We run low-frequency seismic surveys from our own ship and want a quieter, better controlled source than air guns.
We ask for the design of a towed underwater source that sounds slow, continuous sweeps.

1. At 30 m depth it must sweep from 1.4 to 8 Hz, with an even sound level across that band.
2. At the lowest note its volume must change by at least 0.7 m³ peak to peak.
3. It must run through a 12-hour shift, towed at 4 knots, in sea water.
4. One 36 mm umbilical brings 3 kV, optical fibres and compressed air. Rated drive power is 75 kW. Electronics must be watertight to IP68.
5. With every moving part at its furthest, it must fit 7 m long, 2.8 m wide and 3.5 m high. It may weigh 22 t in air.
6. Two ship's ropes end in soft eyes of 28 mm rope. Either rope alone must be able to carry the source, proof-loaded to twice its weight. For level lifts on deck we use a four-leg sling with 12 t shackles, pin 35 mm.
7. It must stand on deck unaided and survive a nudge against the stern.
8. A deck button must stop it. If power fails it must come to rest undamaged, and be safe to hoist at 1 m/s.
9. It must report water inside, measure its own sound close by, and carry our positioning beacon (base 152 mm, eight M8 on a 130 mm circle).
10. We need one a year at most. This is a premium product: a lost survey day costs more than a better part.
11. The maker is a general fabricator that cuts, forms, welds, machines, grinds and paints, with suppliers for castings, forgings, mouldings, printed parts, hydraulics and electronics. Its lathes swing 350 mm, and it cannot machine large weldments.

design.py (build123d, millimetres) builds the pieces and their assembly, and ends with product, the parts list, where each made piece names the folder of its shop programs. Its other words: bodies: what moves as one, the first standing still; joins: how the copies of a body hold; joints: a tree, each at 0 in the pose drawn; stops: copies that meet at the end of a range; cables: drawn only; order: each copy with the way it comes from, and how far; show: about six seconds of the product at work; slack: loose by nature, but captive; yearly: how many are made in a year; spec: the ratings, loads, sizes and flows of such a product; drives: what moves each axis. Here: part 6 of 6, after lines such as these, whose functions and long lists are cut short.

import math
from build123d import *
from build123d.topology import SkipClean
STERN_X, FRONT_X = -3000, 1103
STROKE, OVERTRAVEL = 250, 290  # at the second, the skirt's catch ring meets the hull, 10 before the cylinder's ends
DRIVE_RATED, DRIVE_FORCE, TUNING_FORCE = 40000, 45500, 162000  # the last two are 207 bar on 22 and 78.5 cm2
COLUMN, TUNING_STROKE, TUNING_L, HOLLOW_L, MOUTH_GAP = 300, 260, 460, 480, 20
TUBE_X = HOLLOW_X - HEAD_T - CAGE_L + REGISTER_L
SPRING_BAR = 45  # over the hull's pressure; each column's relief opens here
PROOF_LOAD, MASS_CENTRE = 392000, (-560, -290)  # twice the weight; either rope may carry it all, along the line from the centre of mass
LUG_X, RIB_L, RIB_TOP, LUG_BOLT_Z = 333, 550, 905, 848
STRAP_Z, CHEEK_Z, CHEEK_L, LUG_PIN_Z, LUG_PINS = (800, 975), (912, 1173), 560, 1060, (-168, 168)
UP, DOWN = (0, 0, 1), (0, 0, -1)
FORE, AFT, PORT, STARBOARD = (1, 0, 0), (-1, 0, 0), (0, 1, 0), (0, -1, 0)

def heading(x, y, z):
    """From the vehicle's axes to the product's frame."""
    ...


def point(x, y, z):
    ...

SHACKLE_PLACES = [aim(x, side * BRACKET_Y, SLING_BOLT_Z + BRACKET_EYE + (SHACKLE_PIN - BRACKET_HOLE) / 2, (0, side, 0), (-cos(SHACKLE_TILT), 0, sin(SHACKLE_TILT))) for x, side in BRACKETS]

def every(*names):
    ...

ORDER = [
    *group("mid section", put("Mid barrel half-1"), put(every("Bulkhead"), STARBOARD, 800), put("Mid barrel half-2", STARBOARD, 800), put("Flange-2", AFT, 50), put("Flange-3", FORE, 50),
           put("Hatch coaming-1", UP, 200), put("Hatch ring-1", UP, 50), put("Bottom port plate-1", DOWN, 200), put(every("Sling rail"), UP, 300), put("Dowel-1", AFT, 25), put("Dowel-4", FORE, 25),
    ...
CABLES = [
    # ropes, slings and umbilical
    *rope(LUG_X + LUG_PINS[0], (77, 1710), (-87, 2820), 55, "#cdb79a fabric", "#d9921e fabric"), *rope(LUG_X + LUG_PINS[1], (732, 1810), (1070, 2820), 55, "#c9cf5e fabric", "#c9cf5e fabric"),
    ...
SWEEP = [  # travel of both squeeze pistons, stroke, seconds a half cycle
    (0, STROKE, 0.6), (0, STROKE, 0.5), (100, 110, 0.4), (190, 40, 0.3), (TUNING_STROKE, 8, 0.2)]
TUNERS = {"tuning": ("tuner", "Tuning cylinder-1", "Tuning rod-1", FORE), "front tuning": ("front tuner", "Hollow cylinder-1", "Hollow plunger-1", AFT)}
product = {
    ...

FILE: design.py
    "joints": [
        {"name": "stroke", "type": "slide", "on": "hull", "moves": "radiator", "at": point(FRONT_X, 0, 0), "axis": heading(*FORE), "range": [-STROKE, STROKE]},
        *[{"name": name, "type": "slide", "on": "hull", "moves": body, "at": point(TUBE_X, 0, 0), "axis": heading(*way), "range": [0, TUNING_STROKE]} for name, (body, _, _, way) in TUNERS.items()],
        *[{"name": f"shackle {k + 1}", "type": "hinge", "on": "hull", "moves": f"shackle {k + 1}", "at": tuple(place.position), "axis": heading(*PORT), "slack": True} for k, place in enumerate(SHACKLE_PLACES)]],
    "stops": [{"joint": name, "at": at, "between": [ram, cylinder]} for name, (_, cylinder, ram, _) in TUNERS.items() for at in (0, TUNING_STROKE)],
    "drives": [
        {"joint": "stroke", "by": ["Drive cylinder-1", "Drive rod-1"], "rated": DRIVE_RATED, "peak": DRIVE_FORCE, "speed": 2200},
        # The squeeze cylinders have no brake: their valves hold them under power, and without it they float
        *[{"joint": name, "by": [cylinder, ram], "rated": TUNING_FORCE, "peak": TUNING_FORCE, "speed": 30} for name, (_, cylinder, ram, _) in TUNERS.items()]],
    "cables": CABLES,
    "order": ORDER,
    "show": [*[{"move": {**dict.fromkeys(TUNERS, travel), "stroke": way * stroke}, "seconds": seconds} for travel, stroke, seconds in SWEEP for way in (1, -1)],
             {"move": {**dict.fromkeys(TUNERS, 0), "stroke": 0}, "seconds": 1.5}],
    "spec": {
        "grams": 20_000_000,
        "ip": 68, "volts": 3000, "watts": 75000,
        "work": [{"drive": "stroke", "by": "fluid", "out": "stroke", "travel": 2 * STROKE, "newtons": DRIVE_RATED, "rated": DRIVE_FORCE}],
        "loads": [*[{"on": sheave, "newtons": PROOF_LOAD, "way": tuple(Vector(heading(LUG_X + x - MASS_CENTRE[0], 0, LUG_PIN_Z - MASS_CENTRE[1])).normalized())}
                    for sheave, x in zip(every("Rope sheave"), LUG_PINS)],
                  *[{"on": bracket, "newtons": PROOF_LOAD / 4, "way": UP} for bracket in every("Sling bracket")],
                  {"joint": "stroke", "newtons": DRIVE_FORCE}, {"in": "Spring tube-1", "bar": SPRING_BAR}]},
}
